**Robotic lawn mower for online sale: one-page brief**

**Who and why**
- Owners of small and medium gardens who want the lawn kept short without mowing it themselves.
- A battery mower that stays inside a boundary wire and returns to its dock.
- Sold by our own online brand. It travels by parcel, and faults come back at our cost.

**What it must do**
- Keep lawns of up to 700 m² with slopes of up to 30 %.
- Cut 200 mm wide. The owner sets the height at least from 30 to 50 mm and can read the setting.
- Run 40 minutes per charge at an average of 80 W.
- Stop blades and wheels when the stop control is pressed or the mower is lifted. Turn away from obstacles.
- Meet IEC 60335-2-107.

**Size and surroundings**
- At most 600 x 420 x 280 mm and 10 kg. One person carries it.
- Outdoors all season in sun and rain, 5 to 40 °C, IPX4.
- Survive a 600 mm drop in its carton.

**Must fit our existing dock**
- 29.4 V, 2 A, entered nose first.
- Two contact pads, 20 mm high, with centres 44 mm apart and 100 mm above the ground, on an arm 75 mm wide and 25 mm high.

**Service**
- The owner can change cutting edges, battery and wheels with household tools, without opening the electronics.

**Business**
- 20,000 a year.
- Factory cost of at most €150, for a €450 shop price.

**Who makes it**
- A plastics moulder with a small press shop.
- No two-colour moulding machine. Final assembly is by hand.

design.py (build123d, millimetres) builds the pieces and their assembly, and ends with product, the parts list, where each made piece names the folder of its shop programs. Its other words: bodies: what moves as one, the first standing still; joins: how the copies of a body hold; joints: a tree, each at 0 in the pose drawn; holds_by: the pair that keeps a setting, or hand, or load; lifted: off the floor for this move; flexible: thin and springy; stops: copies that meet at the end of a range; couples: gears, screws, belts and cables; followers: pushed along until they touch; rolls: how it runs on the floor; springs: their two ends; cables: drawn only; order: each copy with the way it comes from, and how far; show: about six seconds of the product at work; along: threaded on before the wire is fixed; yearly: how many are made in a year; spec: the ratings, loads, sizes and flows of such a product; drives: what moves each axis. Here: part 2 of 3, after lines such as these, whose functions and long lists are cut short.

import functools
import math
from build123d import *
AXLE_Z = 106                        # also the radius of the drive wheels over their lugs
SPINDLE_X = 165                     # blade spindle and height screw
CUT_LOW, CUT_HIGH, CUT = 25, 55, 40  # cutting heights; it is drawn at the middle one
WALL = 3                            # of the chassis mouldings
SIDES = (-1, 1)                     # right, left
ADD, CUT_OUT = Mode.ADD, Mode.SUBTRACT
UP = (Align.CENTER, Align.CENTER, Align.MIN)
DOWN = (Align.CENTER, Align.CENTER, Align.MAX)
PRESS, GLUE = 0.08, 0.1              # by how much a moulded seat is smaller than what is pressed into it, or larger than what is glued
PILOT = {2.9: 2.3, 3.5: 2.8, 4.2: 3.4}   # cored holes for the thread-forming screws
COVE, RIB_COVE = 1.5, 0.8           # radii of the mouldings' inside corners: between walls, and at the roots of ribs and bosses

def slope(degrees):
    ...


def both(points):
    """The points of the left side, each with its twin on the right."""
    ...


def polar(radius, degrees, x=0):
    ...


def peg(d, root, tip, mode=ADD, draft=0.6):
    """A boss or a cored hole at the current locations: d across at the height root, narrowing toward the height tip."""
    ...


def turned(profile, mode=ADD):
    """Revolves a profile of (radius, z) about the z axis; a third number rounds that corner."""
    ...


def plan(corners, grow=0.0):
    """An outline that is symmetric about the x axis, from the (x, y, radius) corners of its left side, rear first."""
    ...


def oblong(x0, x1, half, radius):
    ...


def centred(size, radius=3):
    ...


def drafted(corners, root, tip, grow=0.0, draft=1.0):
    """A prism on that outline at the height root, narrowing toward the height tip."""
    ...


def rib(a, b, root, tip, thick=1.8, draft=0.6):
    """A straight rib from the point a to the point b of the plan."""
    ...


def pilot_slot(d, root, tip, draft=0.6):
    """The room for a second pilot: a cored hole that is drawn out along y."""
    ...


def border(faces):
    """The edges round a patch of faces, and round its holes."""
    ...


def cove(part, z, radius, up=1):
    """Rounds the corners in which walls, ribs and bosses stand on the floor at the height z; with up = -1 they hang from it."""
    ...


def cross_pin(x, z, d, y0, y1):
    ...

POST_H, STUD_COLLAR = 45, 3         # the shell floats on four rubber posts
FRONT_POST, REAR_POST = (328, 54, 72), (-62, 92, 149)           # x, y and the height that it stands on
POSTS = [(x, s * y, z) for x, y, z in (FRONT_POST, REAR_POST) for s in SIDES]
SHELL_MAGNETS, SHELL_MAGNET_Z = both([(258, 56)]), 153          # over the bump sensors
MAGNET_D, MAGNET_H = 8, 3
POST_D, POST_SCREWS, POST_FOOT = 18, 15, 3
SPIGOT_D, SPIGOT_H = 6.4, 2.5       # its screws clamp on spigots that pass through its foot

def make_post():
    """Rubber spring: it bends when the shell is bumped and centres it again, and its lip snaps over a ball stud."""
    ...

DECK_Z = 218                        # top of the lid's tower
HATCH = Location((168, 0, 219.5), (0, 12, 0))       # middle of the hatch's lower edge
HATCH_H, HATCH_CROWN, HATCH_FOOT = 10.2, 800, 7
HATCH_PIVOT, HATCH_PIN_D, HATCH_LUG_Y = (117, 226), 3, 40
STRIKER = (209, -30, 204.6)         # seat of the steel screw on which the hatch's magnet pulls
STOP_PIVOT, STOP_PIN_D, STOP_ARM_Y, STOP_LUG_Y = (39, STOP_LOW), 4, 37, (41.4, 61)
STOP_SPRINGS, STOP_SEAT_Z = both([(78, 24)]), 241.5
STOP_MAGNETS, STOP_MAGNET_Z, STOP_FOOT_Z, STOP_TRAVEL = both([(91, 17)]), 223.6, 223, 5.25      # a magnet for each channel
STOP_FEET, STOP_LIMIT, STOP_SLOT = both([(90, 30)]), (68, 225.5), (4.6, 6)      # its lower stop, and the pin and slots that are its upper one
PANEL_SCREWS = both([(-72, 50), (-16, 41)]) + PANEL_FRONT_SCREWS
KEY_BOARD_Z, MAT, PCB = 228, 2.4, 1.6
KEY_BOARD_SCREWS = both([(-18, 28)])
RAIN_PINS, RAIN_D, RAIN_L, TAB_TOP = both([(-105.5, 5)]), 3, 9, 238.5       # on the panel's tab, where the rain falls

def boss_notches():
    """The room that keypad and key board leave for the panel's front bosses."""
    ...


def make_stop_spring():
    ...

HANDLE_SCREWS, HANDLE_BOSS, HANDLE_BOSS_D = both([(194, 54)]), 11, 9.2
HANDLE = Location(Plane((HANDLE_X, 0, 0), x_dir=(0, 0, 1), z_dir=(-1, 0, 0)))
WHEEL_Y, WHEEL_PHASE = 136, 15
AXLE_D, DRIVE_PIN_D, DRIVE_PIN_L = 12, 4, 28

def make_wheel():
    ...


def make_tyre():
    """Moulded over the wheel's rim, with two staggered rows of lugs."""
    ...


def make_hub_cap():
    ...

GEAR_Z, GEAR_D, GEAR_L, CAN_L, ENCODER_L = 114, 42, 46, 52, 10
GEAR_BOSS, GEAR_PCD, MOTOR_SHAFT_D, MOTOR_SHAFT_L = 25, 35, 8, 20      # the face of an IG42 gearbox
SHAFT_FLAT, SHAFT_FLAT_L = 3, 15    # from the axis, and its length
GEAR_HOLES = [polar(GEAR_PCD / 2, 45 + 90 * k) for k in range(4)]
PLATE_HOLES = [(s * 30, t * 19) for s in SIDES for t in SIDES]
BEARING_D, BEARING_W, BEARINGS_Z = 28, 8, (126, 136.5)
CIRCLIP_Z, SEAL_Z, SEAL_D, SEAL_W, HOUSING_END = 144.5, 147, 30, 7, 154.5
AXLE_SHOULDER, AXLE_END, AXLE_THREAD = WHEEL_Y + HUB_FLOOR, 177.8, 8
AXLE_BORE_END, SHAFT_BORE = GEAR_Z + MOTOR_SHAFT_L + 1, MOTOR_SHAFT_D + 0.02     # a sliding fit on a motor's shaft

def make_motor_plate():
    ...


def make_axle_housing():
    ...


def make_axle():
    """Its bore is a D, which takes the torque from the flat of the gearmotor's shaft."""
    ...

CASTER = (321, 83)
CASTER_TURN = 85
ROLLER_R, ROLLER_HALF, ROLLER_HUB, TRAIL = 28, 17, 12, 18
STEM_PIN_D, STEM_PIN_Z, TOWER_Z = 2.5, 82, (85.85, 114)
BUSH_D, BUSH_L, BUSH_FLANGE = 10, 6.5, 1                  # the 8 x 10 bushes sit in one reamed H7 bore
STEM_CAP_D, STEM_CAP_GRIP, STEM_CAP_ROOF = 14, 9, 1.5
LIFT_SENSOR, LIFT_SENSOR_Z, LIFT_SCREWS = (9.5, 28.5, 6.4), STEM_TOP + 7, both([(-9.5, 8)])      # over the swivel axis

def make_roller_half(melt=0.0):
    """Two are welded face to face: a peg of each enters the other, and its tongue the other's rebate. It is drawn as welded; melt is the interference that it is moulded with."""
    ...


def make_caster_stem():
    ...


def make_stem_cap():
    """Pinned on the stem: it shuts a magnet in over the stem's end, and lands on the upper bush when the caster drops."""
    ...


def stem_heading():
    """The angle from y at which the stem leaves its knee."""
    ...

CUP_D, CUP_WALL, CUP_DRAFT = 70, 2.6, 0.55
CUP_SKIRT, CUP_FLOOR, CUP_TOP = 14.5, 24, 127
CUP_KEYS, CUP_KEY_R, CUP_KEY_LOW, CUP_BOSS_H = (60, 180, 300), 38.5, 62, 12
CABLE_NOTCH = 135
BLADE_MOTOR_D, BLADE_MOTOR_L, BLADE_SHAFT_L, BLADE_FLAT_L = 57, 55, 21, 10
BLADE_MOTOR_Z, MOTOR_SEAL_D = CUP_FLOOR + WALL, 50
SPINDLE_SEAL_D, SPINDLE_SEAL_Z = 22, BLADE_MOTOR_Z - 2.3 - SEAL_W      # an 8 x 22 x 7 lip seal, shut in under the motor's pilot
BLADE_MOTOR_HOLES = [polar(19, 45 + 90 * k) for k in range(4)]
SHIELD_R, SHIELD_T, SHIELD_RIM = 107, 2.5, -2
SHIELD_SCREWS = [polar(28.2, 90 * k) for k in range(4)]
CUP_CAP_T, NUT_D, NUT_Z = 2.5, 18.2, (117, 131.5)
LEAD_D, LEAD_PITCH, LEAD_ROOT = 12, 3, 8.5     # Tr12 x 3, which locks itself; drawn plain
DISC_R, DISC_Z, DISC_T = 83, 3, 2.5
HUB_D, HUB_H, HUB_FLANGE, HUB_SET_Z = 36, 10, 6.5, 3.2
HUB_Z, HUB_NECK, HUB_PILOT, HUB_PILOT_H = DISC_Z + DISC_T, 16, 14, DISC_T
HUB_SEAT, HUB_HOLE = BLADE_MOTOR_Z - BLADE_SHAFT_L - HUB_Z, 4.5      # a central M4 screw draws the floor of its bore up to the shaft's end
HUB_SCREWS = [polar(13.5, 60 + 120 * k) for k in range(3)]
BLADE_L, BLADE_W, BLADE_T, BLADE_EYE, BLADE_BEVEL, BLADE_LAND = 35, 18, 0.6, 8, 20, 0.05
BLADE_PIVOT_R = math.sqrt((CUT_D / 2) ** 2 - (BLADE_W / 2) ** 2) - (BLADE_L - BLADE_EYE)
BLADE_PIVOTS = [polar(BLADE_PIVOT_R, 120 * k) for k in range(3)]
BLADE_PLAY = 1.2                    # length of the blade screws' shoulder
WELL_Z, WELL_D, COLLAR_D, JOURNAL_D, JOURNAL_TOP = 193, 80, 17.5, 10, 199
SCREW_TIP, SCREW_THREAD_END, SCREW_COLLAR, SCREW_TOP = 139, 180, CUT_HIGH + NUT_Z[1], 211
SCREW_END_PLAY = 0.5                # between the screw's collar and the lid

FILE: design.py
CLIP_GROOVE, CLIP_TOP = (7, 0.95), CUT_LOW + NUT_Z[0]      # DIN 6799 7; the nut lands on this clip at the lowest cut, and on the collar at the highest
KNOB_D, KNOB_LOW, KNOB_TOP, KNOB_FLAT, KNOB_CLICKS, DETENT_R = 46, 199.3, 213.5, 3.5, LEAD_PITCH, 16
KNOB_SEAT, FLAT_Z, SCREW_TAPPED, SCREW_DRILLED = JOURNAL_TOP + 2, JOURNAL_TOP + 2.5, 9, 13
GAUGE_AT, GAUGE_D, GAUGE_SEAT, GAUGE_SPIGOT = polar(32, 210), 10, WELL_Z + 2.6, 8      # the sight glass beside the knob, in which a pointer of the cup's cap rises
GAUGE_LOW, GAUGE_STEP = GAUGE_SEAT + 2.4, 5               # its ring for the lowest cut, and the step from ring to ring
GAUGE_FLANGE, GAUGE_EAR, GAUGE_TURN = 1.6, 10, 310       # thickness of its flange, and the distance and bearing of its screw
GAUGE_HEEL = 8                      # opposite the screw its flange reaches this far, over the mouth of the O-ring's seat
RING_GLAND, RING_ROOM, RING_LEAD = 1.6, 2.6, (1.5, 20)    # radial seat of a 2 mm O-ring: its depth and width, and the length and angle of its lead-in (ISO 3601-2)
RING_Z = -RING_LEAD[0] - RING_ROOM / 2                    # the ring, from the seat's mouth
CAP_WINDOW = (13, 27, 84)           # radii and angle of the windows by which the motor's warm air rises into the chassis


def cup_radius(z):
    return CUP_D / 2 - (CUP_TOP - z) * slope(CUP_DRAFT)


def cup_notch():
    """The way out for the motor's leads."""
    return rib(polar(CUP_D / 2 - 5, CABLE_NOTCH), polar(CUP_D / 2 + 2, CABLE_NOTCH), CUP_TOP, CUP_TOP - 10, 11, 3)


def make_cup():
    with BuildPart() as part:
        turned([(0, CUP_FLOOR), (cup_radius(CUP_FLOOR) - CUP_WALL, CUP_FLOOR), (cup_radius(CUP_SKIRT) - CUP_WALL + 0.3, CUP_SKIRT), (cup_radius(CUP_SKIRT) - 0.8, CUP_SKIRT),
                (cup_radius(CUP_SKIRT + 1.5), CUP_SKIRT + 1.5), (CUP_D / 2, CUP_TOP), (CUP_D / 2 - CUP_WALL, CUP_TOP), (cup_radius(BLADE_MOTOR_Z) - CUP_WALL, BLADE_MOTOR_Z), (0, BLADE_MOTOR_Z)])
        for angle in CUP_KEYS:      # keys that run in the drum; their bosses take the cap's screws
            add(rib(polar(CUP_D / 2 - 1.6, angle), polar(CUP_KEY_R + 1.4, angle), CUP_TOP - CUP_BOSS_H, CUP_KEY_LOW, 3.6, 0.55))
            with Locations(polar(CUP_KEY_R, angle)):
                peg(8.2, CUP_TOP, CUP_TOP - CUP_BOSS_H)
                peg(PILOT[2.9] + 0.1, CUP_TOP, CUP_TOP - 9, CUT_OUT)
        with Locations(*SHIELD_SCREWS):
            peg(7.4, CUP_FLOOR, CUP_SKIRT)
            peg(PILOT[2.9] + 0.1, CUP_SKIRT, CUP_FLOOR - 0.5, CUT_OUT)
        seat, low = SPINDLE_SEAL_D / 2, SPINDLE_SEAL_Z - 1.5    # pilot of the motor, and under it the seat of the shaft's seal
        peg(SPINDLE_SEAL_D + 5.6, CUP_FLOOR + 1, low)
        turned([(0, low), (6, low), (6, SPINDLE_SEAL_Z), (seat - 0.1, SPINDLE_SEAL_Z), (seat, SPINDLE_SEAL_Z + SEAL_W - 0.6), (seat + 0.3, SPINDLE_SEAL_Z + SEAL_W),
                (12.6, SPINDLE_SEAL_Z + SEAL_W), (12.6, BLADE_MOTOR_Z), (0, BLADE_MOTOR_Z)], CUT_OUT)
        bore, floor = MOTOR_SEAL_D / 2 - 0.2, BLADE_MOTOR_Z - 1.55      # groove of the O-ring round its screws
        turned([(bore, floor), (bore + 2.7, floor), (bore + 2.7, BLADE_MOTOR_Z), (bore, BLADE_MOTOR_Z)], CUT_OUT)
        with Locations(*BLADE_MOTOR_HOLES):
            peg(4.4, CUP_FLOOR, BLADE_MOTOR_Z, CUT_OUT, 0)
        add(cup_notch(), mode=CUT_OUT)
    return part.part


def make_cup_cap(bore=LEAD_D, draft=0):
    """Spans the cup, is the nut of the height screw, and carries the pointer that shows the cutting height."""
    inner, outer, angle = CAP_WINDOW
    with BuildSketch() as window:
        Polygon((0, 0), polar(2 * outer, -angle / 2), polar(2 * outer, angle / 2), align=None)
        Circle(outer, mode=Mode.INTERSECT)
        Circle(inner, mode=CUT_OUT)
        fillet(window.vertices(), 2)
    with BuildPart() as part:
        with BuildSketch(Plane.XY.offset(CUP_TOP)):
            Circle(CUP_D / 2)
            with PolarLocations(0, len(CUP_KEYS)):
                add(window.sketch, mode=CUT_OUT)
            with Locations(*[polar(CUP_KEY_R - 1, a) for a in CUP_KEYS]):
                Circle(5.2)
            with Locations(*[polar(CUP_KEY_R, a) for a in CUP_KEYS]):
                Circle(1.6, mode=CUT_OUT)
        extrude(amount=CUP_CAP_T)
        peg(2 * (CUP_D / 2 - CUP_WALL) - 0.4, CUP_TOP, CUP_TOP - 2, draft=8)
        peg(2 * (CUP_D / 2 - CUP_WALL) - 4.6, CUP_TOP - 2, CUP_TOP, CUT_OUT)
        peg(NUT_D, CUP_TOP, NUT_Z[0])
        peg(NUT_D, CUP_TOP, NUT_Z[1])
        for angle in CUP_KEYS:
            add(rib(polar(NUT_D / 2 - 1, angle), polar(30.5, angle), CUP_TOP, CUP_TOP - 6))
        with Locations(GAUGE_AT):
            peg(4.2, CUP_TOP + 1, GAUGE_LOW - CUT_LOW)
        peg(bore, *NUT_Z, CUT_OUT, draft)
    return part.part


def ring_seat(shaft):
    """The room for an O-ring round that shaft, under z = 0. Its mouth is wider than the free ring, and leads it in over a rounded edge."""
    r, (lead, angle) = shaft / 2 + RING_GLAND, RING_LEAD
    return revolved([(0, 0), (r + lead * slope(angle), 0), (r, -lead, 1), (r, -lead - RING_ROOM), (0, -lead - RING_ROOM)])


def make_gauge():
    """Clear sight glass along x, shut at its top, with a ring engraved for each 5 mm of cutting height and an ear for its screw."""
    r, rings = GAUGE_D / 2, [GAUGE_LOW - GAUGE_SEAT + h for h in range(0, CUT_HIGH - CUT_LOW + 1, GAUGE_STEP)]
    top, draft = rings[-1] + 1.2, (r + 3) * slope(0.6)
    with BuildPart() as part:
        with BuildSketch(Plane.YZ):
            SlotOverall(2 * GAUGE_HEEL, GAUGE_D + 4)
            SlotCenterPoint((r, 0), (GAUGE_EAR, 0), 7)
            Circle(r - 1, mode=CUT_OUT)
            with Locations((GAUGE_EAR, 0)):
                Circle(1.6, mode=CUT_OUT)
        extrude(amount=GAUGE_FLANGE)
        with BuildSketch(Plane.XZ):         # the flange's draft, to both sides of the parting
            Polygon((0, 0), (draft, -r - 3), (GAUGE_FLANGE - draft, -r - 3), (GAUGE_FLANGE, 0), (GAUGE_FLANGE - draft, r + 3), (draft, r + 3), align=None)
        extrude(amount=2 * GAUGE_EAR, both=True, mode=Mode.INTERSECT)
        with BuildSketch():
            Polygon((-GAUGE_SPIGOT, 3.3), (0.1 - GAUGE_SPIGOT, r - 0.5), (RING_LEAD[0] - GAUGE_SPIGOT, r), (1, r), (1, r - 0.3), (top + 0.6, r - 0.3),
                    (top + 1.5, r - 1.3), (top + 1.7, 0), (top, 0), (top, 2.8), align=None)
            for x in rings:
                Polygon((x, r - 0.7), (x + 0.5, r - 0.2), (x - 0.5, r - 0.2), align=None, mode=CUT_OUT)
        revolve(axis=Axis.X)
    return part.part


def make_shield():
    """Covers the disc from above; its rim hangs round the blades."""
    top, low = CUP_SKIRT, CUP_SKIRT - SHIELD_T
    with BuildPart() as part:
        turned([(HUB_D / 2 + 1.5, low), (SHIELD_R - 7, low, COVE), (SHIELD_R - 3, low - 4, COVE), (SHIELD_R - SHIELD_T, SHIELD_RIM), (SHIELD_R, SHIELD_RIM), (SHIELD_R, SHIELD_RIM + 2),
                (SHIELD_R - 0.5, low - 3, COVE + SHIELD_T), (SHIELD_R - 6, top, COVE + SHIELD_T), (HUB_D / 2 + 1.5, top)])
        with PolarLocations(0, 12):
            add(rib((DISC_R + 4, 0), (SHIELD_R - 2, 0), low + 0.5, low - 4, 1.6))
        with Locations(*SHIELD_SCREWS):
            peg(3.3, low, top, CUT_OUT, 0)
    return part.part


def hub_profile():
    """(radius, z) of the hub's outside: the disc's pilot, the flange and the neck."""
    pilot, rim, neck = HUB_PILOT / 2, HUB_D / 2, HUB_NECK / 2
    return [(pilot - 0.3, -HUB_PILOT_H), (pilot, 0.3 - HUB_PILOT_H), (pilot, 0), (rim - 0.4, 0), (rim, 0.4),
            (rim, HUB_FLANGE - 0.4), (rim - 0.4, HUB_FLANGE), (neck, HUB_FLANGE), (neck, HUB_H - 0.5), (neck - 0.5, HUB_H)]


def make_blade_hub():
    bore = SHAFT_BORE / 2
    with BuildPart() as part:
        turned([(HUB_HOLE / 2, -HUB_PILOT_H), *hub_profile(), (bore + 0.3, HUB_H), (bore, HUB_H - 0.3), (bore, HUB_SEAT), (HUB_HOLE / 2, HUB_SEAT)])
        with Locations(*HUB_SCREWS):
            peg(4, 0, HUB_FLANGE, CUT_OUT, 0)
        with Locations(Location((0, 0, HUB_SET_Z), (0, 90, 0))):
            Cylinder(2, HUB_D, align=UP, mode=CUT_OUT)          # M4 for the set screw, which takes the torque from the shaft's flat
    return part.part


def make_disc():
    with BuildPart() as part:
        turned([(HUB_PILOT / 2 + 0.05, DISC_Z), (DISC_R - 2, DISC_Z), (DISC_R, DISC_Z + 2), (DISC_R, DISC_Z + 4), (DISC_R - 0.2, HUB_Z + 3), (DISC_R - 2.2, HUB_Z + 3), (DISC_R - 2.6, HUB_Z), (HUB_PILOT / 2 + 0.05, HUB_Z)])
        with PolarLocations(0, 6):
            add(rib((34, 0), (DISC_R - 1.5, 0), HUB_Z - 0.5, HUB_Z + 2.5, 1.6))
        with Locations(*BLADE_PIVOTS):      # bosses for the inserts of the blade screws
            peg(11, DISC_Z, BLADE_PLAY)
            peg(11, DISC_Z, HUB_Z + 4)
            peg(5, BLADE_PLAY, HUB_Z + 4, CUT_OUT, 0)
        with Locations(*HUB_SCREWS):
            peg(4.4, DISC_Z, HUB_Z, CUT_OUT, 0)
    return part.part


def make_blade():
    """The common 35 x 18 razor blade, sharp on both sides; it swings on its eye."""
    run = (BLADE_T - BLADE_LAND) / slope(BLADE_BEVEL)
    with BuildPart() as part:
        with BuildSketch(Plane.YZ.offset(-BLADE_EYE)):
            Polygon((-BLADE_W / 2, 0), (BLADE_W / 2, 0), (BLADE_W / 2, BLADE_LAND), (BLADE_W / 2 - run, BLADE_T), (run - BLADE_W / 2, BLADE_T), (-BLADE_W / 2, BLADE_LAND), align=None)
        extrude(amount=BLADE_L)
        peg(6.2, 0, BLADE_T, CUT_OUT, 0)
    return part.part


def screw_profile():
    """(radius, z) of the height screw's outside, from its tip."""
    r, neck, journal = LEAD_D / 2, LEAD_ROOT / 2 - 0.25, JOURNAL_D / 2 - 0.025
    shoulder = WELL_Z - WALL - SCREW_END_PLAY
    return [(neck, SCREW_TIP), (r, SCREW_TIP + r - neck), (r, SCREW_THREAD_END), (neck, SCREW_THREAD_END), (neck, SCREW_COLLAR), (COLLAR_D / 2, SCREW_COLLAR), (COLLAR_D / 2, shoulder),
            (journal, shoulder), (journal, SCREW_TOP - 0.8), (journal - 0.8, SCREW_TOP)]


def make_height_screw():
    with BuildPart() as part:
        tapped, drilled = SCREW_TOP - SCREW_TAPPED, SCREW_TOP - SCREW_DRILLED       # M4 for the knob's screw
        turned([(0, SCREW_TIP), *screw_profile(), (2, SCREW_TOP), (2, tapped), (1.65, tapped), (1.65, drilled + 1), (0, drilled)])
        d, width = CLIP_GROOVE
        turned([(d / 2, CLIP_TOP - width), (LEAD_D, CLIP_TOP - width), (LEAD_D, CLIP_TOP), (d / 2, CLIP_TOP)], CUT_OUT)
        with Locations((KNOB_FLAT, 0, FLAT_Z)):        # flat for the knob
            Box(5, 12, 12, align=(Align.MIN, Align.CENTER, Align.MIN), mode=CUT_OUT)
    return part.part


def make_knob():
    roof = SCREW_TOP
    with BuildPart() as part:
        with BuildSketch(Plane.XY.offset(KNOB_LOW)):
            Circle(KNOB_D / 2)
            with PolarLocations(KNOB_D / 2 + 6.5, 12, 15):      # finger flutes
                Circle(8, mode=CUT_OUT)
        extrude(amount=KNOB_TOP - KNOB_LOW, taper=1)
        peg(KNOB_D - 7, KNOB_LOW, roof, CUT_OUT)
        peg(2 * DETENT_R + 3, roof, KNOB_LOW)                   # the track of the detent
        peg(2 * DETENT_R - 2.6, KNOB_LOW, roof, CUT_OUT)
        peg(JOURNAL_D + 6, roof, KNOB_SEAT)
        cove(part, roof, RIB_COVE, -1)
        peg(JOURNAL_D + 0.2, KNOB_SEAT, roof, CUT_OUT, 0.55)
        with Locations((KNOB_FLAT + 0.05, 0, KNOB_SEAT + 1)):
            Box(2, 8, roof - KNOB_SEAT - 1, align=(Align.MIN, Align.CENTER, Align.MIN))
        peg(4.4, roof, KNOB_TOP, CUT_OUT, 0)
        with BuildPart(mode=Mode.PRIVATE) as notch:
            with BuildSketch(Plane.YZ.offset(DETENT_R - 1.8)):
                Polygon((-2.2, KNOB_LOW), (2.2, KNOB_LOW), (0, KNOB_LOW + 1), align=None)
            extrude(amount=3.6)
        with PolarLocations(0, KNOB_CLICKS, 180):
            add(notch.part, mode=CUT_OUT)
        with Locations((0, 0, KNOB_TOP)):                       # a tick for each millimetre of height
            with PolarLocations(KNOB_D / 2 - 9, KNOB_CLICKS, 180):
                Box(10, 1.2, 0.5, align=DOWN, mode=CUT_OUT)
    return part.part


WIPER_D, WIPER_T, WIPER_SEAT = 80, 2, 1.6       # its flange, and the depth that this is squeezed to
RETAINER_D, RETAINER_BORE, RETAINER_T = 96, 73.6, 1.5
RETAINER_SCREWS = [polar(44, 30 + 60 * k) for k in range(6)]      # beside the drum's key channels


def make_wiper():
    """A flange that is clamped in the foot of the drum, and a thin lip that wipes the cup."""
    lip, root = cup_radius(FLOOR_Z - CUT) - 0.45, RETAINER_BORE / 2 - 0.2
    with BuildPart() as part:
        turned([(WIPER_D / 2, 0), (WIPER_D / 2, WIPER_T), (root - 0.6, WIPER_T), (lip, -1.4), (lip + 0.9, -2), (root, 0)])
    return part.part


def make_retainer():
    """Clamps the wiper, and lies on the tub itself at its screws."""
    with BuildPart() as part:
        with BuildSketch():
            Circle(RETAINER_D / 2)
            Circle(RETAINER_BORE / 2, mode=CUT_OUT)
            with Locations(*RETAINER_SCREWS):
                Circle(1.6, mode=CUT_OUT)
        extrude(amount=RETAINER_T)
    return part.part


# ---------------------------------------------------------------- chassis
FLOOR_Z, RIM_Z = 72, 146
TUB_PLAN = [(-100, 104, 24), (170, 104, 150), (296, 88, 32)]    # outside of the wall, at the rim
GROOVE_W, GROOVE_H, RIM_LIP, CORD_D, SPIGOT_GAP = 5.2, 2.7, 7.6, 4, 0.4
RIM_SCREWS = both([(-110.5, 80), (-62, 114.5), (56, 114.5), (150, 114.5), (240, 105.7), (306.5, 24)])
DRUM_TOP, WIPER_Z = CUT_LOW + CUP_TOP - CUP_BOSS_H - 0.5, FLOOR_Z + 2.5
BAY_AT, BAY_PLAN, BAY_TOP = (-59, 9), centred((39.2, 94.4), 4), 145.5       # the battery's bay; a rib parts the pack from a pocket for its plug
BAY_COVER_PLAN, BAY_SCREWS, BAY_COVER_RIB = centred((66, 134), 8), [*both([(-16, 58), (16, 58)]), (-26, 0), (26, 0)], 6
PACK_AT, BAY_RIB_Y, BAY_LEAD, PLUG_AT = (-1, -9), 30.4, (-9, 39.2), (11, 38.2, 88)      # from the middle of the bay
BAY_SLOT_X, BAY_SLOT = -4, (22, 12)     # in the bay's roof; it passes the supply lead's XT60 plug, 15.8 x 8.2
BAY_GASKET, BAY_GASKET_GAP, BAY_PAD = 2, 1.4, 4
PACK_H, PACK_Z, PACK_PLUG = 70, 72.5, (8.2, 15.8, 24)
MAIN_BOARD_AT, MAIN_BOARD_SIZE, MAIN_BOARD_HOLES = (38, 0, 132), (140, 116), both([(-64, 52), (10, 40), (62, 52)])
NOSE_BOARD_AT, NOSE_BOARD_SIZE, NOSE_BOARD_HOLES = (268, 0, 92), (28, 128), both([(0, 38)])
HALL_BOARD_SIZE, HALL_BOARD_HOLES, HALL_GAP = (20, 32), both([(-4, 11.5)]), 5.5
KEY_BOARD_PLAN = [(-36, 35, 3), (-11, 35, 2), (-11, 59.5, 3), (26.5, 59.5, 8)]
KEY_RIBBON_HOLE = (-48, 0)
BRACKET_SCREWS, BRACKET_PILOTS, BRACKET_PILOT_D = both([(282, 20), (280, 61), (250, 80)]), both([(284, 42)]), 5
SWITCH_AT, GROMMET_Z, LIFT_GROMMET_Z, GROMMET_D, WIRE_D, WIRE_Y = (-59, -80), 112, 130, 12, 2.4, 1.8
CLIPS = both([(85, 91), (150, 91), (200, 86)])
TOWER_PLAN, TOWER_DRAFT = [(-93, 68, 12), (60, 68, 100), (120, 57, 100), (222, 45, 18)], 1.5      # at the deck
RAIN_Z, VENT_AT, VENT_D = 206, (56, -53), 3.8       # the grommet of the rain pins' leads, and the vent
LUGS_OF_PINS = [(HATCH_PIVOT, HATCH_PIN_D, [HATCH_LUG_Y]), (STOP_PIVOT, STOP_PIN_D, STOP_LUG_Y), (STOP_LIMIT, HATCH_PIN_D, STOP_LUG_Y[:1])]
HOLDER_AT, HOLDER_W, HOLDER_TOP, HOLDER_SCREWS = (356, 22), 34, 52, both([(-16, 9)])
BRACKET_PLAN = [(274, 30, 30), (241, 74, 6), (241, 94, 5), (293, 94, 10), (303, 110, 14), (348, 110, 22), (350, 52, 8), (369, 44, 6)]      # two arms reach back round the shield
BRACKET_RIB, CASTER_RING_R = 9, 22.5
BRACKET_BOSS_Z, HOLDER_FOOT = FLOOR_Z - 11.5, (-21, 11)
HORN_TIP = (381, 31)                # the shell's nose lands on two horns after 6 mm, before it reaches the hatch
CONTACT_T, CONTACT_R, CONTACT_W, FINGER_W = 0.3, 1.5, 26, 6.5
CONTACT_LEGS = [(11, 86), (27, 14), (20, 0)]        # each straight, and the bend that follows it


def shifted(points, at):
    return [(at[0] + x, at[1] + y) for x, y in points]


def hall_places():
    """Where the two bump sensors and the two stop sensors hang."""
    return [(*xy, RIM_Z - HALL_GAP - PCB) for xy in SHELL_MAGNETS] + [(*xy, DECK_Z - WALL - HALL_GAP - PCB) for xy in STOP_MAGNETS]


def post_screws(posts):
    return [(x + s * POST_SCREWS, y) for x, y, _ in posts for s in SIDES]


def holder_places():
    return [(HOLDER_AT[0], s * HOLDER_AT[1], FLOOR_Z) for s in SIDES]


def drum_radius(z):
    return cup_radius(z - CUT_LOW) + 0.25


def axle_frame(side):
    """Its z runs out along that side's axle."""
    return Location((0, 0, AXLE_Z), (-90 * side, 0, 0))


def tub_motor_bore():
    return Solid.make_cone(GEAR_D / 2 + 0.25, GEAR_D / 2 + 0.45, 16, Plane.XY.offset(GEAR_Z - 16))


def make_tub():
    inside, seat = FLOOR_Z + WALL, WIPER_Z + WIPER_SEAT
    with BuildPart() as room:
        add(drafted(TUB_PLAN, RIM_Z, inside, -WALL))
        fillet(room.faces().sort_by(Axis.Z)[0].edges(), 2)
    with BuildPart() as pad:        # seat of a drive unit
        peg(GEAR_D + 8.6, 102, GEAR_Z)
        with Locations(*PLATE_HOLES):
            peg(9.2, 102, GEAR_Z)
    with BuildPart() as bores:
        add(tub_motor_bore())
        peg(GEAR_D + 3.2, GEAR_Z, GEAR_Z - 2.6, draft=0)
        with Locations(*PLATE_HOLES):
            peg(PILOT[4.2] + 0.1, GEAR_Z, GEAR_Z - 11.2)
    with BuildPart() as drum:       # guides the cup, with a channel for each key
        turned([(0, inside - 1), (RETAINER_D / 2 + 2.8, inside - 1), (RETAINER_D / 2 + 2.7, seat + 2.2), (drum_radius(DRUM_TOP) + 3, seat + 2.2, COVE),
                (drum_radius(DRUM_TOP) + 2.2, DRUM_TOP), (0, DRUM_TOP)])
        with Locations(*RETAINER_SCREWS):
            peg(7, seat, FLOOR_Z + 14)
        for angle in CUP_KEYS:
            add(rib(polar(36, angle), polar(CUP_KEY_R + 4.8, angle), inside - 1, DRUM_TOP, 9.4, 0.55))
    with BuildPart() as drum_bore:
        turned([(0, FLOOR_Z), (RETAINER_D / 2 + 0.2, FLOOR_Z), (RETAINER_D / 2 + 0.2, WIPER_Z), (WIPER_D / 2 + 0.3, WIPER_Z), (WIPER_D / 2 + 0.3, seat), (drum_radius(seat), seat),
                (drum_radius(DRUM_TOP), DRUM_TOP), (0, DRUM_TOP)])
        with Locations(*RETAINER_SCREWS):
            peg(PILOT[2.9] + 0.1, WIPER_Z, FLOOR_Z + 11.8)
        for angle in CUP_KEYS:
            add(rib(polar(30, angle), polar(CUP_KEY_R + 2, angle), DRUM_TOP, seat + 2.4, 4.1, 0.55))
    posts = shifted(MAIN_BOARD_HOLES, MAIN_BOARD_AT)
    ribs = [((x, -101), (x, 101)) for x in (30, 65, 109)] + [((x, -y), (x, y)) for x, y in ((221, 94.8), (250, 91.2))]
    ribs += [((x0, y), (x1, y)) for x0, x1, y in ((30, 250, -66), (30, 250, 66), (30, 124, 0), (203, 293, 0))]
    with BuildPart() as part:
        add(drafted(TUB_PLAN, RIM_Z, FLOOR_Z))
        fillet(part.faces().sort_by(Axis.Z)[0].edges(), 5)
        add(drafted(TUB_PLAN, RIM_Z, RIM_Z - GROOVE_H - 2.6, RIM_LIP))
        cove(part, RIM_Z - GROOVE_H - 2.6, COVE, -1)
        with Locations(*RIM_SCREWS):
            peg(9.2, RIM_Z, RIM_Z - 14)
        with Locations(*[axle_frame(s) for s in SIDES]):
            add(pad.part)
            fillet([edge for face in part.faces() if abs(face.normal_at().Y) > 0.99 for wire in face.inner_wires() for edge in wire.edges()], RIB_COVE)
            add([rib((x * 0.68, y * 0.68), (x * 0.92, y * 0.92), 102, GEAR_Z - 1, 2.2) for x, y in PLATE_HOLES])
        add(room.part, mode=CUT_OUT)
        extrude(Pos(0, 0, RIM_Z) * (plan(TUB_PLAN, GROOVE_W) - plan(TUB_PLAN)), -GROOVE_H, mode=CUT_OUT)
        cove(part, RIM_Z - GROOVE_H, RIB_COVE)
        add([rib(a, b, inside - 1, inside + 8, 2) for a, b in ribs])
        add([rib((x - 6, y), (x + 6, y), inside - 1, inside + 26, 2.4) for x, y in CLIPS])      # the harness lies between these and the wall
        with Locations(BAY_AT):
            add(drafted(BAY_PLAN, inside - 1, BAY_TOP + WALL, 2.8, 0.6))
        with Locations((SPINDLE_X, 0)):
            add(drum.part)
            add(drum_bore.part, mode=CUT_OUT)
        with Locations(*posts):
            peg(10, inside - 1, MAIN_BOARD_AT[2] - 10)
            peg(7, MAIN_BOARD_AT[2] - 10, MAIN_BOARD_AT[2])
            peg(5.4, FLOOR_Z, MAIN_BOARD_AT[2] - 12, CUT_OUT)
            peg(PILOT[2.9] + 0.1, MAIN_BOARD_AT[2], MAIN_BOARD_AT[2] - 9.5, CUT_OUT)
        with Locations(*shifted(NOSE_BOARD_HOLES, NOSE_BOARD_AT)):
            peg(7, inside - 1, NOSE_BOARD_AT[2])
            peg(PILOT[2.9] + 0.15, NOSE_BOARD_AT[2], inside, CUT_OUT)
        with Locations(*shifted(BAY_SCREWS, BAY_AT), *BRACKET_SCREWS):
            peg(8.8, inside - 1, FLOOR_Z + 14)
            peg(PILOT[4.2] + 0.1, FLOOR_Z, FLOOR_Z + 11.5, CUT_OUT)
        with Locations(*BRACKET_PILOTS):
            peg(BRACKET_PILOT_D + 5.2, inside - 1, FLOOR_Z + 7)
        cove(part, inside, RIB_COVE)
        with Locations(BRACKET_PILOTS[0]):
            peg(BRACKET_PILOT_D + 0.15, FLOOR_Z, FLOOR_Z + 4.6, CUT_OUT)
        with Locations(BRACKET_PILOTS[1]):
            add(pilot_slot(BRACKET_PILOT_D + 0.15, FLOOR_Z, FLOOR_Z + 4.6), mode=CUT_OUT)
        with Locations(*RIM_SCREWS):
            peg(PILOT[4.2] + 0.1, RIM_Z, RIM_Z - 11.5, CUT_OUT)
        with Locations(BAY_AT):
            add(drafted(BAY_PLAN, FLOOR_Z, BAY_TOP, draft=0.6), mode=CUT_OUT)
            add(rib((BAY_PLAN[0][0] - 1.5, BAY_RIB_Y), (-5, BAY_RIB_Y), BAY_TOP + 1, PACK_Z + 4, 3))
            fillet(part.edges().sort_by_distance((BAY_AT[0] + BAY_PLAN[0][0], BAY_AT[1] + BAY_RIB_Y, (PACK_Z + BAY_TOP) / 2))[:2], RIB_COVE)
            cove(part, BAY_TOP, RIB_COVE, -1)
        with BuildSketch(Plane.XY.offset(BAY_TOP)):       # for the supply lead and its plug
            with Locations(*shifted([(BAY_SLOT_X, BAY_LEAD[1])], BAY_AT)):
                SlotOverall(*BAY_SLOT)
        extrude(amount=WALL, mode=CUT_OUT)
        with Locations(SWITCH_AT):          # 20 mm hole in a 2.5 mm panel for the main switch
            peg(20, FLOOR_Z, inside, CUT_OUT, 0)
            peg(26, inside, inside - 0.5, CUT_OUT, 0)
        with Locations(*[axle_frame(s) for s in SIDES]):
            add(bores.part, mode=CUT_OUT)
        for z in (GROMMET_Z, LIFT_GROMMET_Z):
            add(Solid.make_cylinder(GROMMET_D / 2, 12, Plane((TUB_PLAN[-1][0] - 8, 0, z), z_dir=(1, 0, 0))), mode=CUT_OUT)
    return part.part


def make_rim_seal():
    with BuildPart() as part:
        line = plan(TUB_PLAN, GROOVE_W / 2).outer_wire()
        with BuildSketch(Plane(line @ 0, z_dir=line % 0)):
            Circle(CORD_D / 2)
        sweep(path=line)
    return part.part


def tower(wall=0.0):
    """The lid's tower, whose top slopes under the hatch and holds the knob's well; with wall, the room in it."""
    low = RIM_Z + (0 if wall else 1)
    with BuildPart() as part:
        extrude(Pos(0, 0, low) * plan(TOWER_PLAN, (DECK_Z - low) * slope(TOWER_DRAFT) - wall), DECK_Z - wall - low, dir=(0, 0, 1), taper=TOWER_DRAFT)
        split(bisect_by=Plane(HATCH).offset(-HATCH_FOOT - wall), keep=Keep.BOTTOM)
        if wall:
            fillet(part.edges().group_by(Axis.Z)[-1].sort_by(Axis.X)[-1], 4 * wall)
        with Locations((SPINDLE_X, 0)):
            peg(WELL_D + 2 * wall, DECK_Z + 1, WELL_Z - wall, CUT_OUT, 1.5)
        add(rib((SPINDLE_X, 0), (240, 0), DECK_Z + 1, WELL_Z - wall, 12 + 2 * wall, 1.5), mode=CUT_OUT)     # the well's drain
        if wall:
            fillet(border([face for face in part.faces() if face.normal_at().Z > 0.5 and face.center().Z > WELL_Z]), COVE)
        else:
            cove(part, WELL_Z, COVE)
    return part.part

def make_lid():
    top, ceiling = RIM_Z + WALL, DECK_Z - WALL
    ribs = [((x, s * y0), (x, s * y1)) for s in SIDES for x, y0, y1 in ((-25, 68, 106), (15, 68, 106), (56, 68, 106), (105, 60, 106), (150, 53, 106), (195, 48, 102))]
    ribs += [((222, y), (296, y)) for y in (-24, 24)] + [((235, -98), (235, 98))]
    with BuildPart() as part:
        with BuildSketch(Plane.XY.offset(RIM_Z)):
            add(plan(TUB_PLAN, RIM_LIP))
            with Locations(*RIM_SCREWS):
                Circle(4.6)
                Circle(2.3, mode=CUT_OUT)
        extrude(amount=WALL)
        add(tower())
        add([rib(a, b, top - 1, top + 6, 2) for a, b in ribs])
        cove(part, top, RIB_COVE)
        add(tower(WALL), mode=CUT_OUT)
        add(drafted(TUB_PLAN, RIM_Z, RIM_Z - 3, -WALL - SPIGOT_GAP, 6) - drafted(TUB_PLAN, RIM_Z - 3, RIM_Z, -WALL - 2.4))    # spigot
        cove(part, RIM_Z, SPIGOT_GAP, -1)
        with Locations((SPINDLE_X, 0)):     # bearing of the height screw, with a seat for its O-ring
            peg(JOURNAL_D + 8, WELL_Z - 1, JOURNAL_TOP)
            peg(JOURNAL_D + 0.2, WELL_Z - WALL, JOURNAL_TOP, CUT_OUT, 0)
            add(Pos(0, 0, JOURNAL_TOP) * ring_seat(JOURNAL_D), mode=CUT_OUT)
        with Locations(*shifted([GAUGE_AT], (SPINDLE_X, 0))):      # socket of the sight glass, with a seat for its O-ring and a blind boss for its screw
            peg(GAUGE_D + 7.6, WELL_Z - 1, GAUGE_SEAT)
            peg(GAUGE_D + 5.6, WELL_Z - 1, GAUGE_SEAT - GAUGE_SPIGOT)
            with Locations(polar(GAUGE_EAR, GAUGE_TURN)):
                peg(7, WELL_Z - 1, GAUGE_SEAT)
                peg(7, WELL_Z - 1, GAUGE_SEAT - GAUGE_SPIGOT)
                peg(PILOT[2.9] + 0.1, GAUGE_SEAT, GAUGE_SEAT - 6.7, CUT_OUT)
            peg(GAUGE_D + 0.2, GAUGE_SEAT - GAUGE_SPIGOT, GAUGE_SEAT, CUT_OUT, 0)
            add(Pos(0, 0, GAUGE_SEAT) * ring_seat(GAUGE_D), mode=CUT_OUT)
        with Locations(HANDLE):
            with Locations(*HANDLE_SCREWS):
                peg(HANDLE_BOSS_D, -3, HANDLE_BOSS)
                peg(PILOT[4.2] + 0.1, HANDLE_BOSS, -0.5, CUT_OUT)
        with Locations((SPINDLE_X - DETENT_R, 0)):
            peg(10, WELL_Z - 1, JOURNAL_TOP - 1)
            peg(5 - PRESS, JOURNAL_TOP - 1, JOURNAL_TOP - 6.5, CUT_OUT, 0)
        for (x, z), d, places in LUGS_OF_PINS:
            add([rib((x - d - 0.8, s * y), (x + d + 0.8, s * y), DECK_Z - 1, z + d + 0.6, 4) for y in places for s in SIDES])
            add(cross_pin(x, z, d - PRESS, -70, 70), mode=CUT_OUT)
        with Locations(*KEY_BOARD_SCREWS):
            peg(7, DECK_Z - 1, KEY_BOARD_Z)
            peg(PILOT[2.9] + 0.1, KEY_BOARD_Z, DECK_Z + 0.5, CUT_OUT)
        for x in (-5, 14):                  # beams that bear the key board against the keypad's squeeze
            add([rib((x, -56), (x, 56), DECK_Z - 1, KEY_BOARD_Z, 2), rib((x, -66.5), (x, 66.5), ceiling + 1, ceiling - 12, 2)])
        cove(part, DECK_Z, RIB_COVE)
        with Locations(*STOP_SPRINGS):
            peg(6.4, DECK_Z - 1, DECK_Z + 5, draft=3)
            peg(2.6, ceiling, DECK_Z + 2.5, CUT_OUT)
        with Locations(STRIKER):
            peg(7.6, -2, 0)
            peg(7.6, -2, -12)
            peg(PILOT[2.9] + 0.1, 0, -10, CUT_OUT)
        with Locations(*PANEL_SCREWS, VENT_AT):
            peg(VENT_D, ceiling, DECK_Z, CUT_OUT, 0)
        with Locations((*KEY_RIBBON_HOLE, ceiling)):
            Box(10, 28, WALL, align=UP, mode=CUT_OUT)
        for x, y, z in hall_places():
            with Locations(*shifted(HALL_BOARD_HOLES, (x, y))):
                peg(6.6, z + PCB + HALL_GAP + 1, z + PCB)
                peg(PILOT[2.9] + 0.1, z + PCB, z + PCB + 7, CUT_OUT)
        with Locations(*post_screws(POSTS[2:])):
            peg(7.6, RIM_Z + 1, top - 14)
            peg(SPIGOT_D, top - 1, top + SPIGOT_H)
            peg(PILOT[3.5] + 0.1, top + SPIGOT_H, top - 11.5, CUT_OUT)
        add(Solid.make_cylinder(GROMMET_D / 2, 12, Plane((TOWER_PLAN[0][0] - 6, 0, RAIN_Z), z_dir=(1, 0, 0))), mode=CUT_OUT)
    return part.part


def make_bay_cover():
    """A rim and two ribs run along it, and six screws draw it up, so that it lies flat on its gasket."""
    seat, length = FLOOR_Z - BAY_GASKET_GAP, BAY_COVER_PLAN[0][1]
    low = seat - WALL - BAY_COVER_RIB
    with BuildPart() as part:
        add(drafted(BAY_COVER_PLAN, seat, low))
        add(drafted(BAY_COVER_PLAN, low, seat - WALL, -2), mode=CUT_OUT)
        add([rib((s * 8, 1 - length), (s * 8, length - 1), seat - 1, low, 2.2) for s in SIDES])
        add([rib((-17, PACK_AT[1] + y), (17, PACK_AT[1] + y), seat - 1, PACK_Z, 2) for y in (-27, -9, 9, 27)])     # the pack stands on these
        with Locations(*BAY_SCREWS):
            peg(7, seat, FLOOR_Z)
            peg(4.5, seat - WALL, FLOOR_Z, CUT_OUT)
    return part.part


def make_bay_gasket():
    with BuildPart() as part:
        with BuildSketch():
            add(plan(BAY_COVER_PLAN))
            add(plan(BAY_PLAN, 0.4), mode=CUT_OUT)
            with Locations(*BAY_SCREWS):
                Circle(3.6, mode=CUT_OUT)
        extrude(amount=BAY_GASKET)
    return part.part


def make_bay_pad():
    with BuildPart() as part:
        with BuildSketch():
            RectangleRounded(37.4, 74.4, 3.2)
        extrude(amount=BAY_PAD)
    return part.part


def make_bracket(seat=BUSH_D, draft=0):
    """Carries the casters and their lift sensors, the contacts and the front posts, under the tub's nose."""
    low, top = FLOOR_Z - WALL, FLOOR_Z + 12
    casters = both([CASTER])
    spigots = post_screws(POSTS[:2])
    screws = spigots + [p for at in holder_places() for p in shifted(HOLDER_SCREWS, at)]
    pillars = [p for at in casters for p in shifted(LIFT_SCREWS, at)]
    ring = CASTER[0] - CASTER_RING_R + 4
    with BuildPart() as part:
        with BuildSketch(Plane.XY.offset(low)):
            add(plan(BRACKET_PLAN))
            with Locations(*BRACKET_SCREWS):
                Circle(2.3, mode=CUT_OUT)
        extrude(amount=WALL)
        add([rib(a, b, FLOOR_Z - 1, top, 2.4) for a, b in (((302, -66), (302, 66)), ((330, -40), (330, 40)), ((302, 0), (366, 0)))])
        for s in SIDES:
            add([rib((302, s * 40), (333, s * 40), FLOOR_Z - 1, top, 2.4), rib((302, s * 65), (CASTER[0] - 9, s * (CASTER[1] - 9)), FLOOR_Z - 1, top, 2.4)])
            add([rib((x0, s * y), (x1, s * y), low + 1, low - BRACKET_RIB, 2.2)
                 for y, x0, x1 in ((10, 276, 326), (34, 274, 326), (51, 264, FRONT_POST[0] - POST_SCREWS), (71, 250, ring), (89, 243, ring))])
            add(rib((HOLDER_AT[0] - 16, s * HORN_TIP[1]), (HORN_TIP[0], s * HORN_TIP[1]), low, low - 8, 3.4))
        with Locations(*casters):
            peg(2 * CASTER_RING_R + 4.6, low + 1, low - BRACKET_RIB)       # ties the arm's ribs to the tower
            peg(2 * CASTER_RING_R, low - BRACKET_RIB, low, CUT_OUT)
            peg(29, FLOOR_Z - 1, TOWER_Z[0] + WALL)
            peg(16.4, TOWER_Z[0], TOWER_Z[1])
            add([rib(Vector(p) * 0.55, p, TOWER_Z[0] + 1, TOWER_Z[1] - 2, 3.4) for p in LIFT_SCREWS])
        with Locations(*pillars):
            peg(9.6, FLOOR_Z - 1, TOWER_Z[1] - 2)
            peg(7.6, TOWER_Z[1] - 2, LIFT_SENSOR_Z)
            peg(5.8, low, TOWER_Z[1] - 4.5, CUT_OUT)
            peg(4, TOWER_Z[1] - 4.5, LIFT_SENSOR_Z - 10.5, CUT_OUT)
            peg(PILOT[2.9] + 0.1, LIFT_SENSOR_Z, LIFT_SENSOR_Z - 8.5, CUT_OUT)
        with Locations(*casters):
            peg(23.4, low, TOWER_Z[0], CUT_OUT)
            peg(seat, TOWER_Z[1], TOWER_Z[0], CUT_OUT, draft)
            for z, way_in in zip(TOWER_Z, (1, -1)):
                peg(BUSH_D + 0.8, z, z + way_in * 0.8, CUT_OUT, 45)
        cove(part, FLOOR_Z, RIB_COVE)
        cove(part, low, RIB_COVE, -1)
        with Locations(*BRACKET_PILOTS):
            peg(BRACKET_PILOT_D, FLOOR_Z, FLOOR_Z + 4, draft=1.5)
        with Locations(*spigots):
            peg(SPIGOT_D, FLOOR_Z - 1, FLOOR_Z + SPIGOT_H)
        with Locations(*screws):
            peg(7.6, low + 1, BRACKET_BOSS_Z)
            peg(PILOT[3.5] + 0.1, FLOOR_Z + SPIGOT_H, BRACKET_BOSS_Z, CUT_OUT)
    return part.part


def make_contact_holder():
    """A hollow post on a foot, with a trough in front that takes the tips of the contact's fingers."""
    post = oblong(-8, 4, HOLDER_W / 2 - 1, 3)
    with BuildPart() as part:
        add(drafted(oblong(*HOLDER_FOOT, HOLDER_W / 2, 2), 0, WALL))
        add(drafted(oblong(-9, HOLDER_FOOT[1], HOLDER_W / 2, 2), 0, 7))
        add(drafted(post, 1, HOLDER_TOP))
        add(drafted(oblong(post[1][0] - 6 * slope(1), 9, CONTACT_W / 2 + 1.5, COVE), 7, 2), mode=CUT_OUT)
        cove(part, 2, RIB_COVE)
        add(drafted(post, 0, HOLDER_TOP - 2.5, -2), mode=CUT_OUT)
        cove(part, HOLDER_TOP - 2.5, RIB_COVE, -1)
        with Locations((-2, 0)):
            peg(7.2, HOLDER_TOP - 1, HOLDER_TOP - 11)
            peg(PILOT[2.9] + 0.1, HOLDER_TOP, HOLDER_TOP - 11, CUT_OUT)
        with Locations(*HOLDER_SCREWS):
            peg(3.9, 0, WALL, CUT_OUT, 0)
    return part.part


CONTACT_TAIL, CONTACT_SLIT = 5, 6   # from its screw to the rear edge, and down to the roots of the fingers


def make_contact():
    """A tab for the screw, and three sprung fingers that bow out toward the dock and press their tips on the holder; the origin is under its screw."""
    with BuildPart() as part:
        with BuildSketch(Plane.XZ):
            with BuildLine():
                sides = []
                for lift in (0, CONTACT_T):
                    at, way = Vector(-CONTACT_TAIL, lift), Vector(1, 0)
                    sides.append([at])
                    for length, bend in CONTACT_LEGS:
                        at = Line(at, at + way * length) @ 1
                        if bend:
                            arc = JernArc(at, way, CONTACT_R + lift, -bend)
                            at, way = arc @ 1, arc % 1
                    sides[-1].append(at)
                for a, b in zip(*sides):
                    Line(a, b)
            make_face()
        extrude(amount=CONTACT_W / 2, both=True)
        with Locations(*[(0, s * (CONTACT_W - FINGER_W) / 4, -CONTACT_SLIT) for s in SIDES]):
            Box(40, (CONTACT_W - 3 * FINGER_W) / 2, 60, align=DOWN, mode=CUT_OUT)
        peg(3.2, 0, CONTACT_T, CUT_OUT, 0)
    return part.part


def board(outline, holes):
    with BuildPart() as part:
        with BuildSketch():
            add(plan(outline))
            with Locations(*holes):
                Circle(1.6, mode=CUT_OUT)
        extrude(amount=PCB)
    return part.part


def make_main_board():
    return board(centred(MAIN_BOARD_SIZE), MAIN_BOARD_HOLES)


def make_nose_board():
    return board(centred(NOSE_BOARD_SIZE), NOSE_BOARD_HOLES)


def make_hall_board():
    return board(centred(HALL_BOARD_SIZE, 2), HALL_BOARD_HOLES)


def make_key_board():
    with BuildPart() as part:
        add(board(KEY_BOARD_PLAN, KEY_BOARD_SCREWS))
        add(boss_notches(), mode=CUT_OUT)
    return part.part


# ---------------------------------------------------------------- bought parts
def revolved(profile):
    with BuildPart() as part:
        turned(profile)
    return part.part


def make_ring(bore, outside, height):
    return revolved([(bore / 2, 0), (outside / 2, 0), (outside / 2, height), (bore / 2, height)])


def make_pin(d, length):
    return revolved([(0, 0), (d * 0.4, 0), (d / 2, d / 10), (d / 2, length - d / 10), (d * 0.4, length), (0, length)])


def make_insert(d):
    return revolved([(d / 2, 0), (d / 2, -8), (d / 2 + 0.5, -8), (d / 2 + 0.5, 0)])


def make_magnet():
    return revolved([(0, 0), (MAGNET_D / 2, 0), (MAGNET_D / 2, MAGNET_H), (0, MAGNET_H)])


def make_vent():
    return revolved([(0, -4), (1.6, -4), ((VENT_D + PRESS) / 2, -3.4), ((VENT_D + PRESS) / 2, 0), (5, 0), (5, 2), (4, 2.6), (0, 2.6)])


def make_o_ring(bore, cord):
    with BuildPart() as part:
        Torus((bore + cord) / 2, cord / 2)
    return part.part


def make_tapping_screw(d, length):
    head, high = 0.95 * d, 0.83 * d
    with BuildPart() as part:
        turned([(0, -length), (d / 10, -length), (d / 2, 0.8 * d - length), (d / 2, 0), (head, 0), (head, high * 0.55), (head * 0.65, high), (0, high)])
        with BuildSketch(Plane.XY.offset(high)):
            Rectangle(d, d / 5)
            Rectangle(d / 5, d)
        extrude(amount=-high * 0.6, mode=CUT_OUT)
    return part.part


def make_button_screw(d, length):
    head, high = 0.95 * d, 0.55 * d
    with BuildPart() as part:
        turned([(0, -length), (d * 0.39, -length), (d / 2, d * 0.12 - length), (d / 2, 0), (head, 0), (head, high * 0.15), (head * 0.85, high * 0.5), (d * 0.42, high), (0, high)])
        with BuildSketch(Plane.XY.offset(high)):
            RegularPolygon(d * 0.31, 6, major_radius=False)
        extrude(amount=-high * 0.6, mode=CUT_OUT)
    return part.part


def make_set_screw(length):
    with BuildPart() as part:
        turned([(0, -length), (1.55, -length), (2, 0.5 - length), (2, 0), (0, 0)])
        with BuildSketch():
            RegularPolygon(1, 6, major_radius=False)
        extrude(amount=-2, mode=CUT_OUT)
    return part.part


def make_locknut():
    with BuildPart() as part:
        with BuildSketch():
            RegularPolygon(6.5, 6, major_radius=False)
        extrude(amount=6.8)
        peg(12.2, 6.8, 9.2, draft=20)
        peg(AXLE_THREAD, 0, 9.2, CUT_OUT, 0)
    return part.part


def make_shaft_seal(shaft=AXLE_D, seat=SEAL_D):
    r, outside = shaft / 2, seat / 2
    return revolved([(r, 0), (outside, 0), (outside, SEAL_W), (outside - 1.5, SEAL_W), (outside - 1.5, 2), (r + 2.5, 2), (r + 2.5, 5.5), (r + 1, 5.5), (r, 4.5), (r + 0.8, 2), (r, 0.6)])


def make_circlip():
    with BuildPart() as part:
        with BuildSketch():
            Circle(7.4)
            with Locations((0, -7)):
                RectangleRounded(10, 4, 1.5)
            Circle(5.75, mode=CUT_OUT)
            with Locations((0, -7)):
                Rectangle(3.3, 6, mode=CUT_OUT)
            with Locations((-3.2, -7.2), (3.2, -7.2)):
                Circle(0.85, mode=CUT_OUT)
        extrude(amount=1)
    return part.part


def make_e_clip():
    with BuildPart() as part:
        with BuildSketch():
            Circle(7)
            Circle(CLIP_GROOVE[0] / 2, mode=CUT_OUT)
            Polygon((0, -2.92), (3, -2.92), (8, -4.2), (8, 4.2), (3, 2.92), (0, 2.92), align=None, mode=CUT_OUT)
        extrude(amount=0.9)
    return part.part


def make_gearmotor():
    """The gearbox's face is at z = 0; behind it the motor and its encoder."""
    r, length = GEAR_D / 2, GEAR_L + CAN_L + ENCODER_L
    with BuildPart() as part:
        turned([(MOTOR_SHAFT_D / 2 + 0.03, 2), (GEAR_BOSS / 2, 2), (GEAR_BOSS / 2, 0), (r, 0), (r, -GEAR_L), (r - 1.2, -GEAR_L), (r - 1.2, -GEAR_L - 1), (r - 0.2, -GEAR_L - 1), (r - 0.2, -GEAR_L - CAN_L),
                (r - 2, -GEAR_L - CAN_L), (r - 2, 1 - length), (r - 3, -length), (0, -length), (0, -14), (MOTOR_SHAFT_D / 2 + 0.03, -14)])
        with Locations(*GEAR_HOLES):
            peg(4, 0, -8, CUT_OUT, 0)
    return part.part


def make_motor_shaft(inside, length, bearing, flat=SHAFT_FLAT_L, tapped=0):
    """An 8 mm shaft with a flat on its +x side; bearing: the diameter of what holds it in its motor; tapped: the depth of an M4 hole in its end."""
    r = MOTOR_SHAFT_D / 2
    with BuildPart() as part:
        turned([(0, -inside), (bearing / 2, -inside), (bearing / 2, -4), (r, -4), (r, length - 0.5), (r - 0.5, length), (0, length)])
        with Locations((SHAFT_FLAT, 0, length - flat)):
            Box(2, 2 * r, flat, align=(Align.MIN, Align.CENTER, Align.MIN), mode=CUT_OUT)
        if tapped:
            peg(4, length, length - tapped, CUT_OUT, 0)
    return part.part


def make_blade_motor():
    """Its face is at z = 0 and its body below, with the room for its rotor."""
    r = BLADE_MOTOR_D / 2
    with BuildPart() as part:
        turned([(4.03, 2), (12.5, 2), (12.5, 0), (r - 0.5, 0), (r, -0.5), (r, -9), (r - 0.6, -9), (r - 0.6, 12 - BLADE_MOTOR_L), (r, 12 - BLADE_MOTOR_L), (r, 2 - BLADE_MOTOR_L),
                (r - 2, -BLADE_MOTOR_L), (0, -BLADE_MOTOR_L), (0, -46.1), (13.3, -46.1), (13.3, -3.9), (4.03, -3.9)])
        with Locations(*BLADE_MOTOR_HOLES):
            peg(4, 0, -7, CUT_OUT, 0)
    return part.part


def make_blade_screw():
    with BuildPart() as part:
        turned([(0, -8), (1.6, -8), (2, -7.5), (2, -BLADE_PLAY), (3, -BLADE_PLAY), (3, 0), (5.5, 0), (5.5, 1), (4, 2.4), (0, 2.4)])
        with Locations((0, 0, 2.4)):
            Box(4.4, 0.9, 1.5, align=DOWN, mode=CUT_OUT)
            Box(0.9, 4.4, 1.5, align=DOWN, mode=CUT_OUT)
    return part.part


def make_battery():
    """Seven 18650 cells on end in a shrunk sleeve, with the protection board on their side."""
    pitch = 18.4
    with BuildPart() as part:
        with BuildSketch():
            with Locations(*[(-8, pitch * (k - 1.5)) for k in range(4)], *[(8, pitch * (k - 1)) for k in range(3)]):
                Circle(9.6)
            Rectangle(16, 3 * pitch)
        extrude(amount=PACK_H)
        with Locations((17.5, 0, 5)):
            Box(4, 50, PACK_H - 10, align=UP)
    return part.part


def make_pack_plug():
    """Plug and socket, mated, on end."""
    with BuildPart() as part:
        Box(*PACK_PLUG, align=UP)
        chamfer(part.edges().filter_by(Axis.Z).group_by(Axis.Y)[0], 1.4)
    return part.part


def make_lift_sensor():
    """A potted Hall switch over the origin, with a flange for two screws."""
    width, length, height = LIFT_SENSOR
    with BuildPart() as part:
        with BuildSketch():
            with Locations((-width / 2, 0)):
                RectangleRounded(2 * width, length, 1.5)
            with Locations(*LIFT_SCREWS):
                Circle(1.6, mode=CUT_OUT)
        extrude(amount=height / 2)
        with BuildSketch():
            RectangleRounded(width, length, 1.5)
        extrude(amount=height)
    return part.part


def make_bush():
    """As it stands when pressed in, with its bore closed to E10."""
    r = BUSH_D / 2
    return revolved([(4.03, BUSH_FLANGE), (7.5, BUSH_FLANGE), (7.5, 0), (r, 0), (r, 0.8 - BUSH_L), (r - 0.4, -BUSH_L), (4.03, -BUSH_L)])


def make_axle_cap():
    """Its toothed washer grips the stem."""
    return revolved([(3.96, 1.2), (6, 0), (8, 0), (8, 2), (7, 4.4), (4, 6), (0, 6.3), (0, 5.9), (3.9, 5.6), (6.7, 4.2), (7.6, 1.9), (7.6, 0.3), (6.1, 0.3), (3.96, 1.5)])


def make_ball_stud():
    """The thread points up from z = 0, and the ball hangs under its hexagon."""
    with BuildPart() as part:
        turned([(0, 10), (2.1, 10), (2.5, 9.5), (2.5, 0), (2, 0), (2, -8), (0, -8)])
        with BuildSketch():
            RegularPolygon(4, 6, major_radius=False)
        extrude(amount=-STUD_COLLAR)
        with Locations((0, 0, -STUD_COLLAR - 6)):
            Sphere(4)
    return part.part


def make_plunger_body():
    return revolved([(0, -5.5), (2.5, -5.5), (2.5, 0), (3, 0), (3, 1), (2.03, 1), (2.03, -4.5), (0, -4.5)])


def make_plunger_ball():
    with BuildPart() as part:
        Sphere(2)
    return part.part


def make_main_switch():
    """With its silicone boot; the panel's face is at z = 0."""
    with BuildPart() as part:
        turned([(0, 6), (6, 5.4), (10, 3.5), (11.5, 2), (11.5, 0), (9.85, 0), (9.85, -14), (0, -14)])
        with BuildSketch(Plane.XZ):
            for s in SIDES:
                Polygon(*[(s * x, z) for x, z in ((9, -2.5), (9, -13), (9.6, -13), (10.5, -2.9), (10.4, -2.5))][::s], align=None)
        extrude(amount=2, both=True)
        with Locations((0, -3.5, -14), (0, 3.5, -14)):
            Box(4.8, 0.8, 8, align=DOWN)
    return part.part


def make_grommet():
    """Its membrane is pierced by two leads."""
    with BuildPart() as part:
        turned([(0, 2), (7, 2), (8, 0.1), (6, 0.1), (6, -3.1), (6.7, -3.1), (5.6, -6), (4, -6), (4, -1), (0, -1)])
        with Locations((0, -WIRE_Y), (0, WIRE_Y)):
            peg(WIRE_D, -1, 2, CUT_OUT, 0)
    return part.part


def make_rain_pin():
    return revolved([(0, -RAIN_L), (1.1, -RAIN_L), (RAIN_D / 2, 0.5 - RAIN_L), (RAIN_D / 2, 0), (2.8, 0), (2.6, 0.5), (0, 0.8)])


def make_ring_terminal():
    with BuildPart() as part:
        with BuildSketch():
            Circle(3)
            with Locations((-5, 0)):
                Rectangle(8, 3.2)
            Circle(1.6, mode=CUT_OUT)
        extrude(amount=0.8)
        add(Solid.make_cylinder(2, 8, Plane((-15, 0, 2), z_dir=(1, 0, 0))))
    return part.part


# ---------------------------------------------------------------- places
FLIP = Rot(180, 0, 0)
DRIVES = [axle_frame(s) for s in SIDES]
SHAFTS = [d * Rot(0, 0, WHEEL_PHASE) for d in DRIVES]
CASTERS = [Location((CASTER[0], s * CASTER[1], 0), (0, 0, CASTER_TURN)) for s in SIDES]
ROLLERS = [c * Location((-TRAIL, 0, ROLLER_R), (90, 0, 0)) for c in CASTERS]
CUTTER, SPINDLE = Pos(SPINDLE_X, 0, CUT), Pos(SPINDLE_X, 0, 0)
BLADES = [CUTTER * Rot(0, 0, 120 * k) * Pos(BLADE_PIVOT_R, 0, 0) for k in range(3)]
CONTACTS = [Pos(x - 2, y, z + HOLDER_TOP) for x, y, z in holder_places()]
STUDS = [Pos(x, y, z + POST_H + STUD_COLLAR) for x, y, z in POSTS]
DETENT = (SPINDLE_X - DETENT_R, 0, KNOB_LOW - 1.22)
BAY = Pos(BAY_AT)
GAUGE = SPINDLE * Pos(*GAUGE_AT, GAUGE_SEAT) * Rot(0, 0, GAUGE_TURN - 90)
STEMS = [c * Rot(0, 0, stem_heading()) for c in CASTERS]
LIFT_SENSORS = [Pos(*p, LIFT_SENSOR_Z) for p in both([CASTER])]
TOWER_BACK = TOWER_PLAN[0][0] - (DECK_Z - RAIN_Z) * slope(TOWER_DRAFT)
TUB_FRONTS = [(TUB_PLAN[-1][0] - (RIM_Z - z) * slope(1), 0, z) for z in (GROMMET_Z, LIFT_GROMMET_Z)]

if __name__ == "__main__":
    case_screw, long_screw, small_screw = make_tapping_screw(4.2, 13), make_tapping_screw(4.2, 16), make_tapping_screw(3.5, 13)
    board_screw, sensor_screw, m4_screw = make_tapping_screw(2.9, 9.5), make_tapping_screw(2.9, 8), make_button_screw(4, 8)
    wheel, tyre, hub_cap, axle, housing, plate = make_wheel(), make_tyre(), make_hub_cap(), make_axle(), make_axle_housing(), make_motor_plate()
    gearmotor, gear_shaft = make_gearmotor(), make_motor_shaft(13.9, MOTOR_SHAFT_L, MOTOR_SHAFT_D)
    inner_ring, outer_ring = make_ring(AXLE_D, 17.1, BEARING_W), make_ring(17.2, BEARING_D, BEARING_W)
    seal, circlip, drive_pin, locknut, washer = make_shaft_seal(), make_circlip(), make_pin(DRIVE_PIN_D, DRIVE_PIN_L), make_locknut(), make_ring(8.4, 16, 1.6)
    gear_ring, housing_ring, wheel_washer, post_washer = make_o_ring(GEAR_D, 2), make_o_ring(45, 2), make_ring(8.4, 24, 2), make_ring(3.7, 11, 0.8)
    stem, roller_half, bush, axle_cap, stem_pin = make_caster_stem(), make_roller_half(), make_bush(), make_axle_cap(), make_pin(STEM_PIN_D, 16)
    blade, blade_screw, blade_insert, stud_insert = make_blade(), make_blade_screw(), make_insert(4), make_insert(5)
    post, stud, magnet, spring = make_post(), make_ball_stud(), make_magnet(), make_stop_spring()
    holder, contact, terminal, hall_board, rain_pin = make_contact_holder(), make_contact(), make_ring_terminal(), make_hall_board(), make_rain_pin()
    hinge_pin, grommet, journal_ring = make_pin(HATCH_PIN_D, 90), make_grommet(), make_o_ring(JOURNAL_D, 2)
    stem_cap, cap_pin, lift_sensor = make_stem_cap(), make_pin(STEM_PIN_D, STEM_CAP_D), make_lift_sensor()
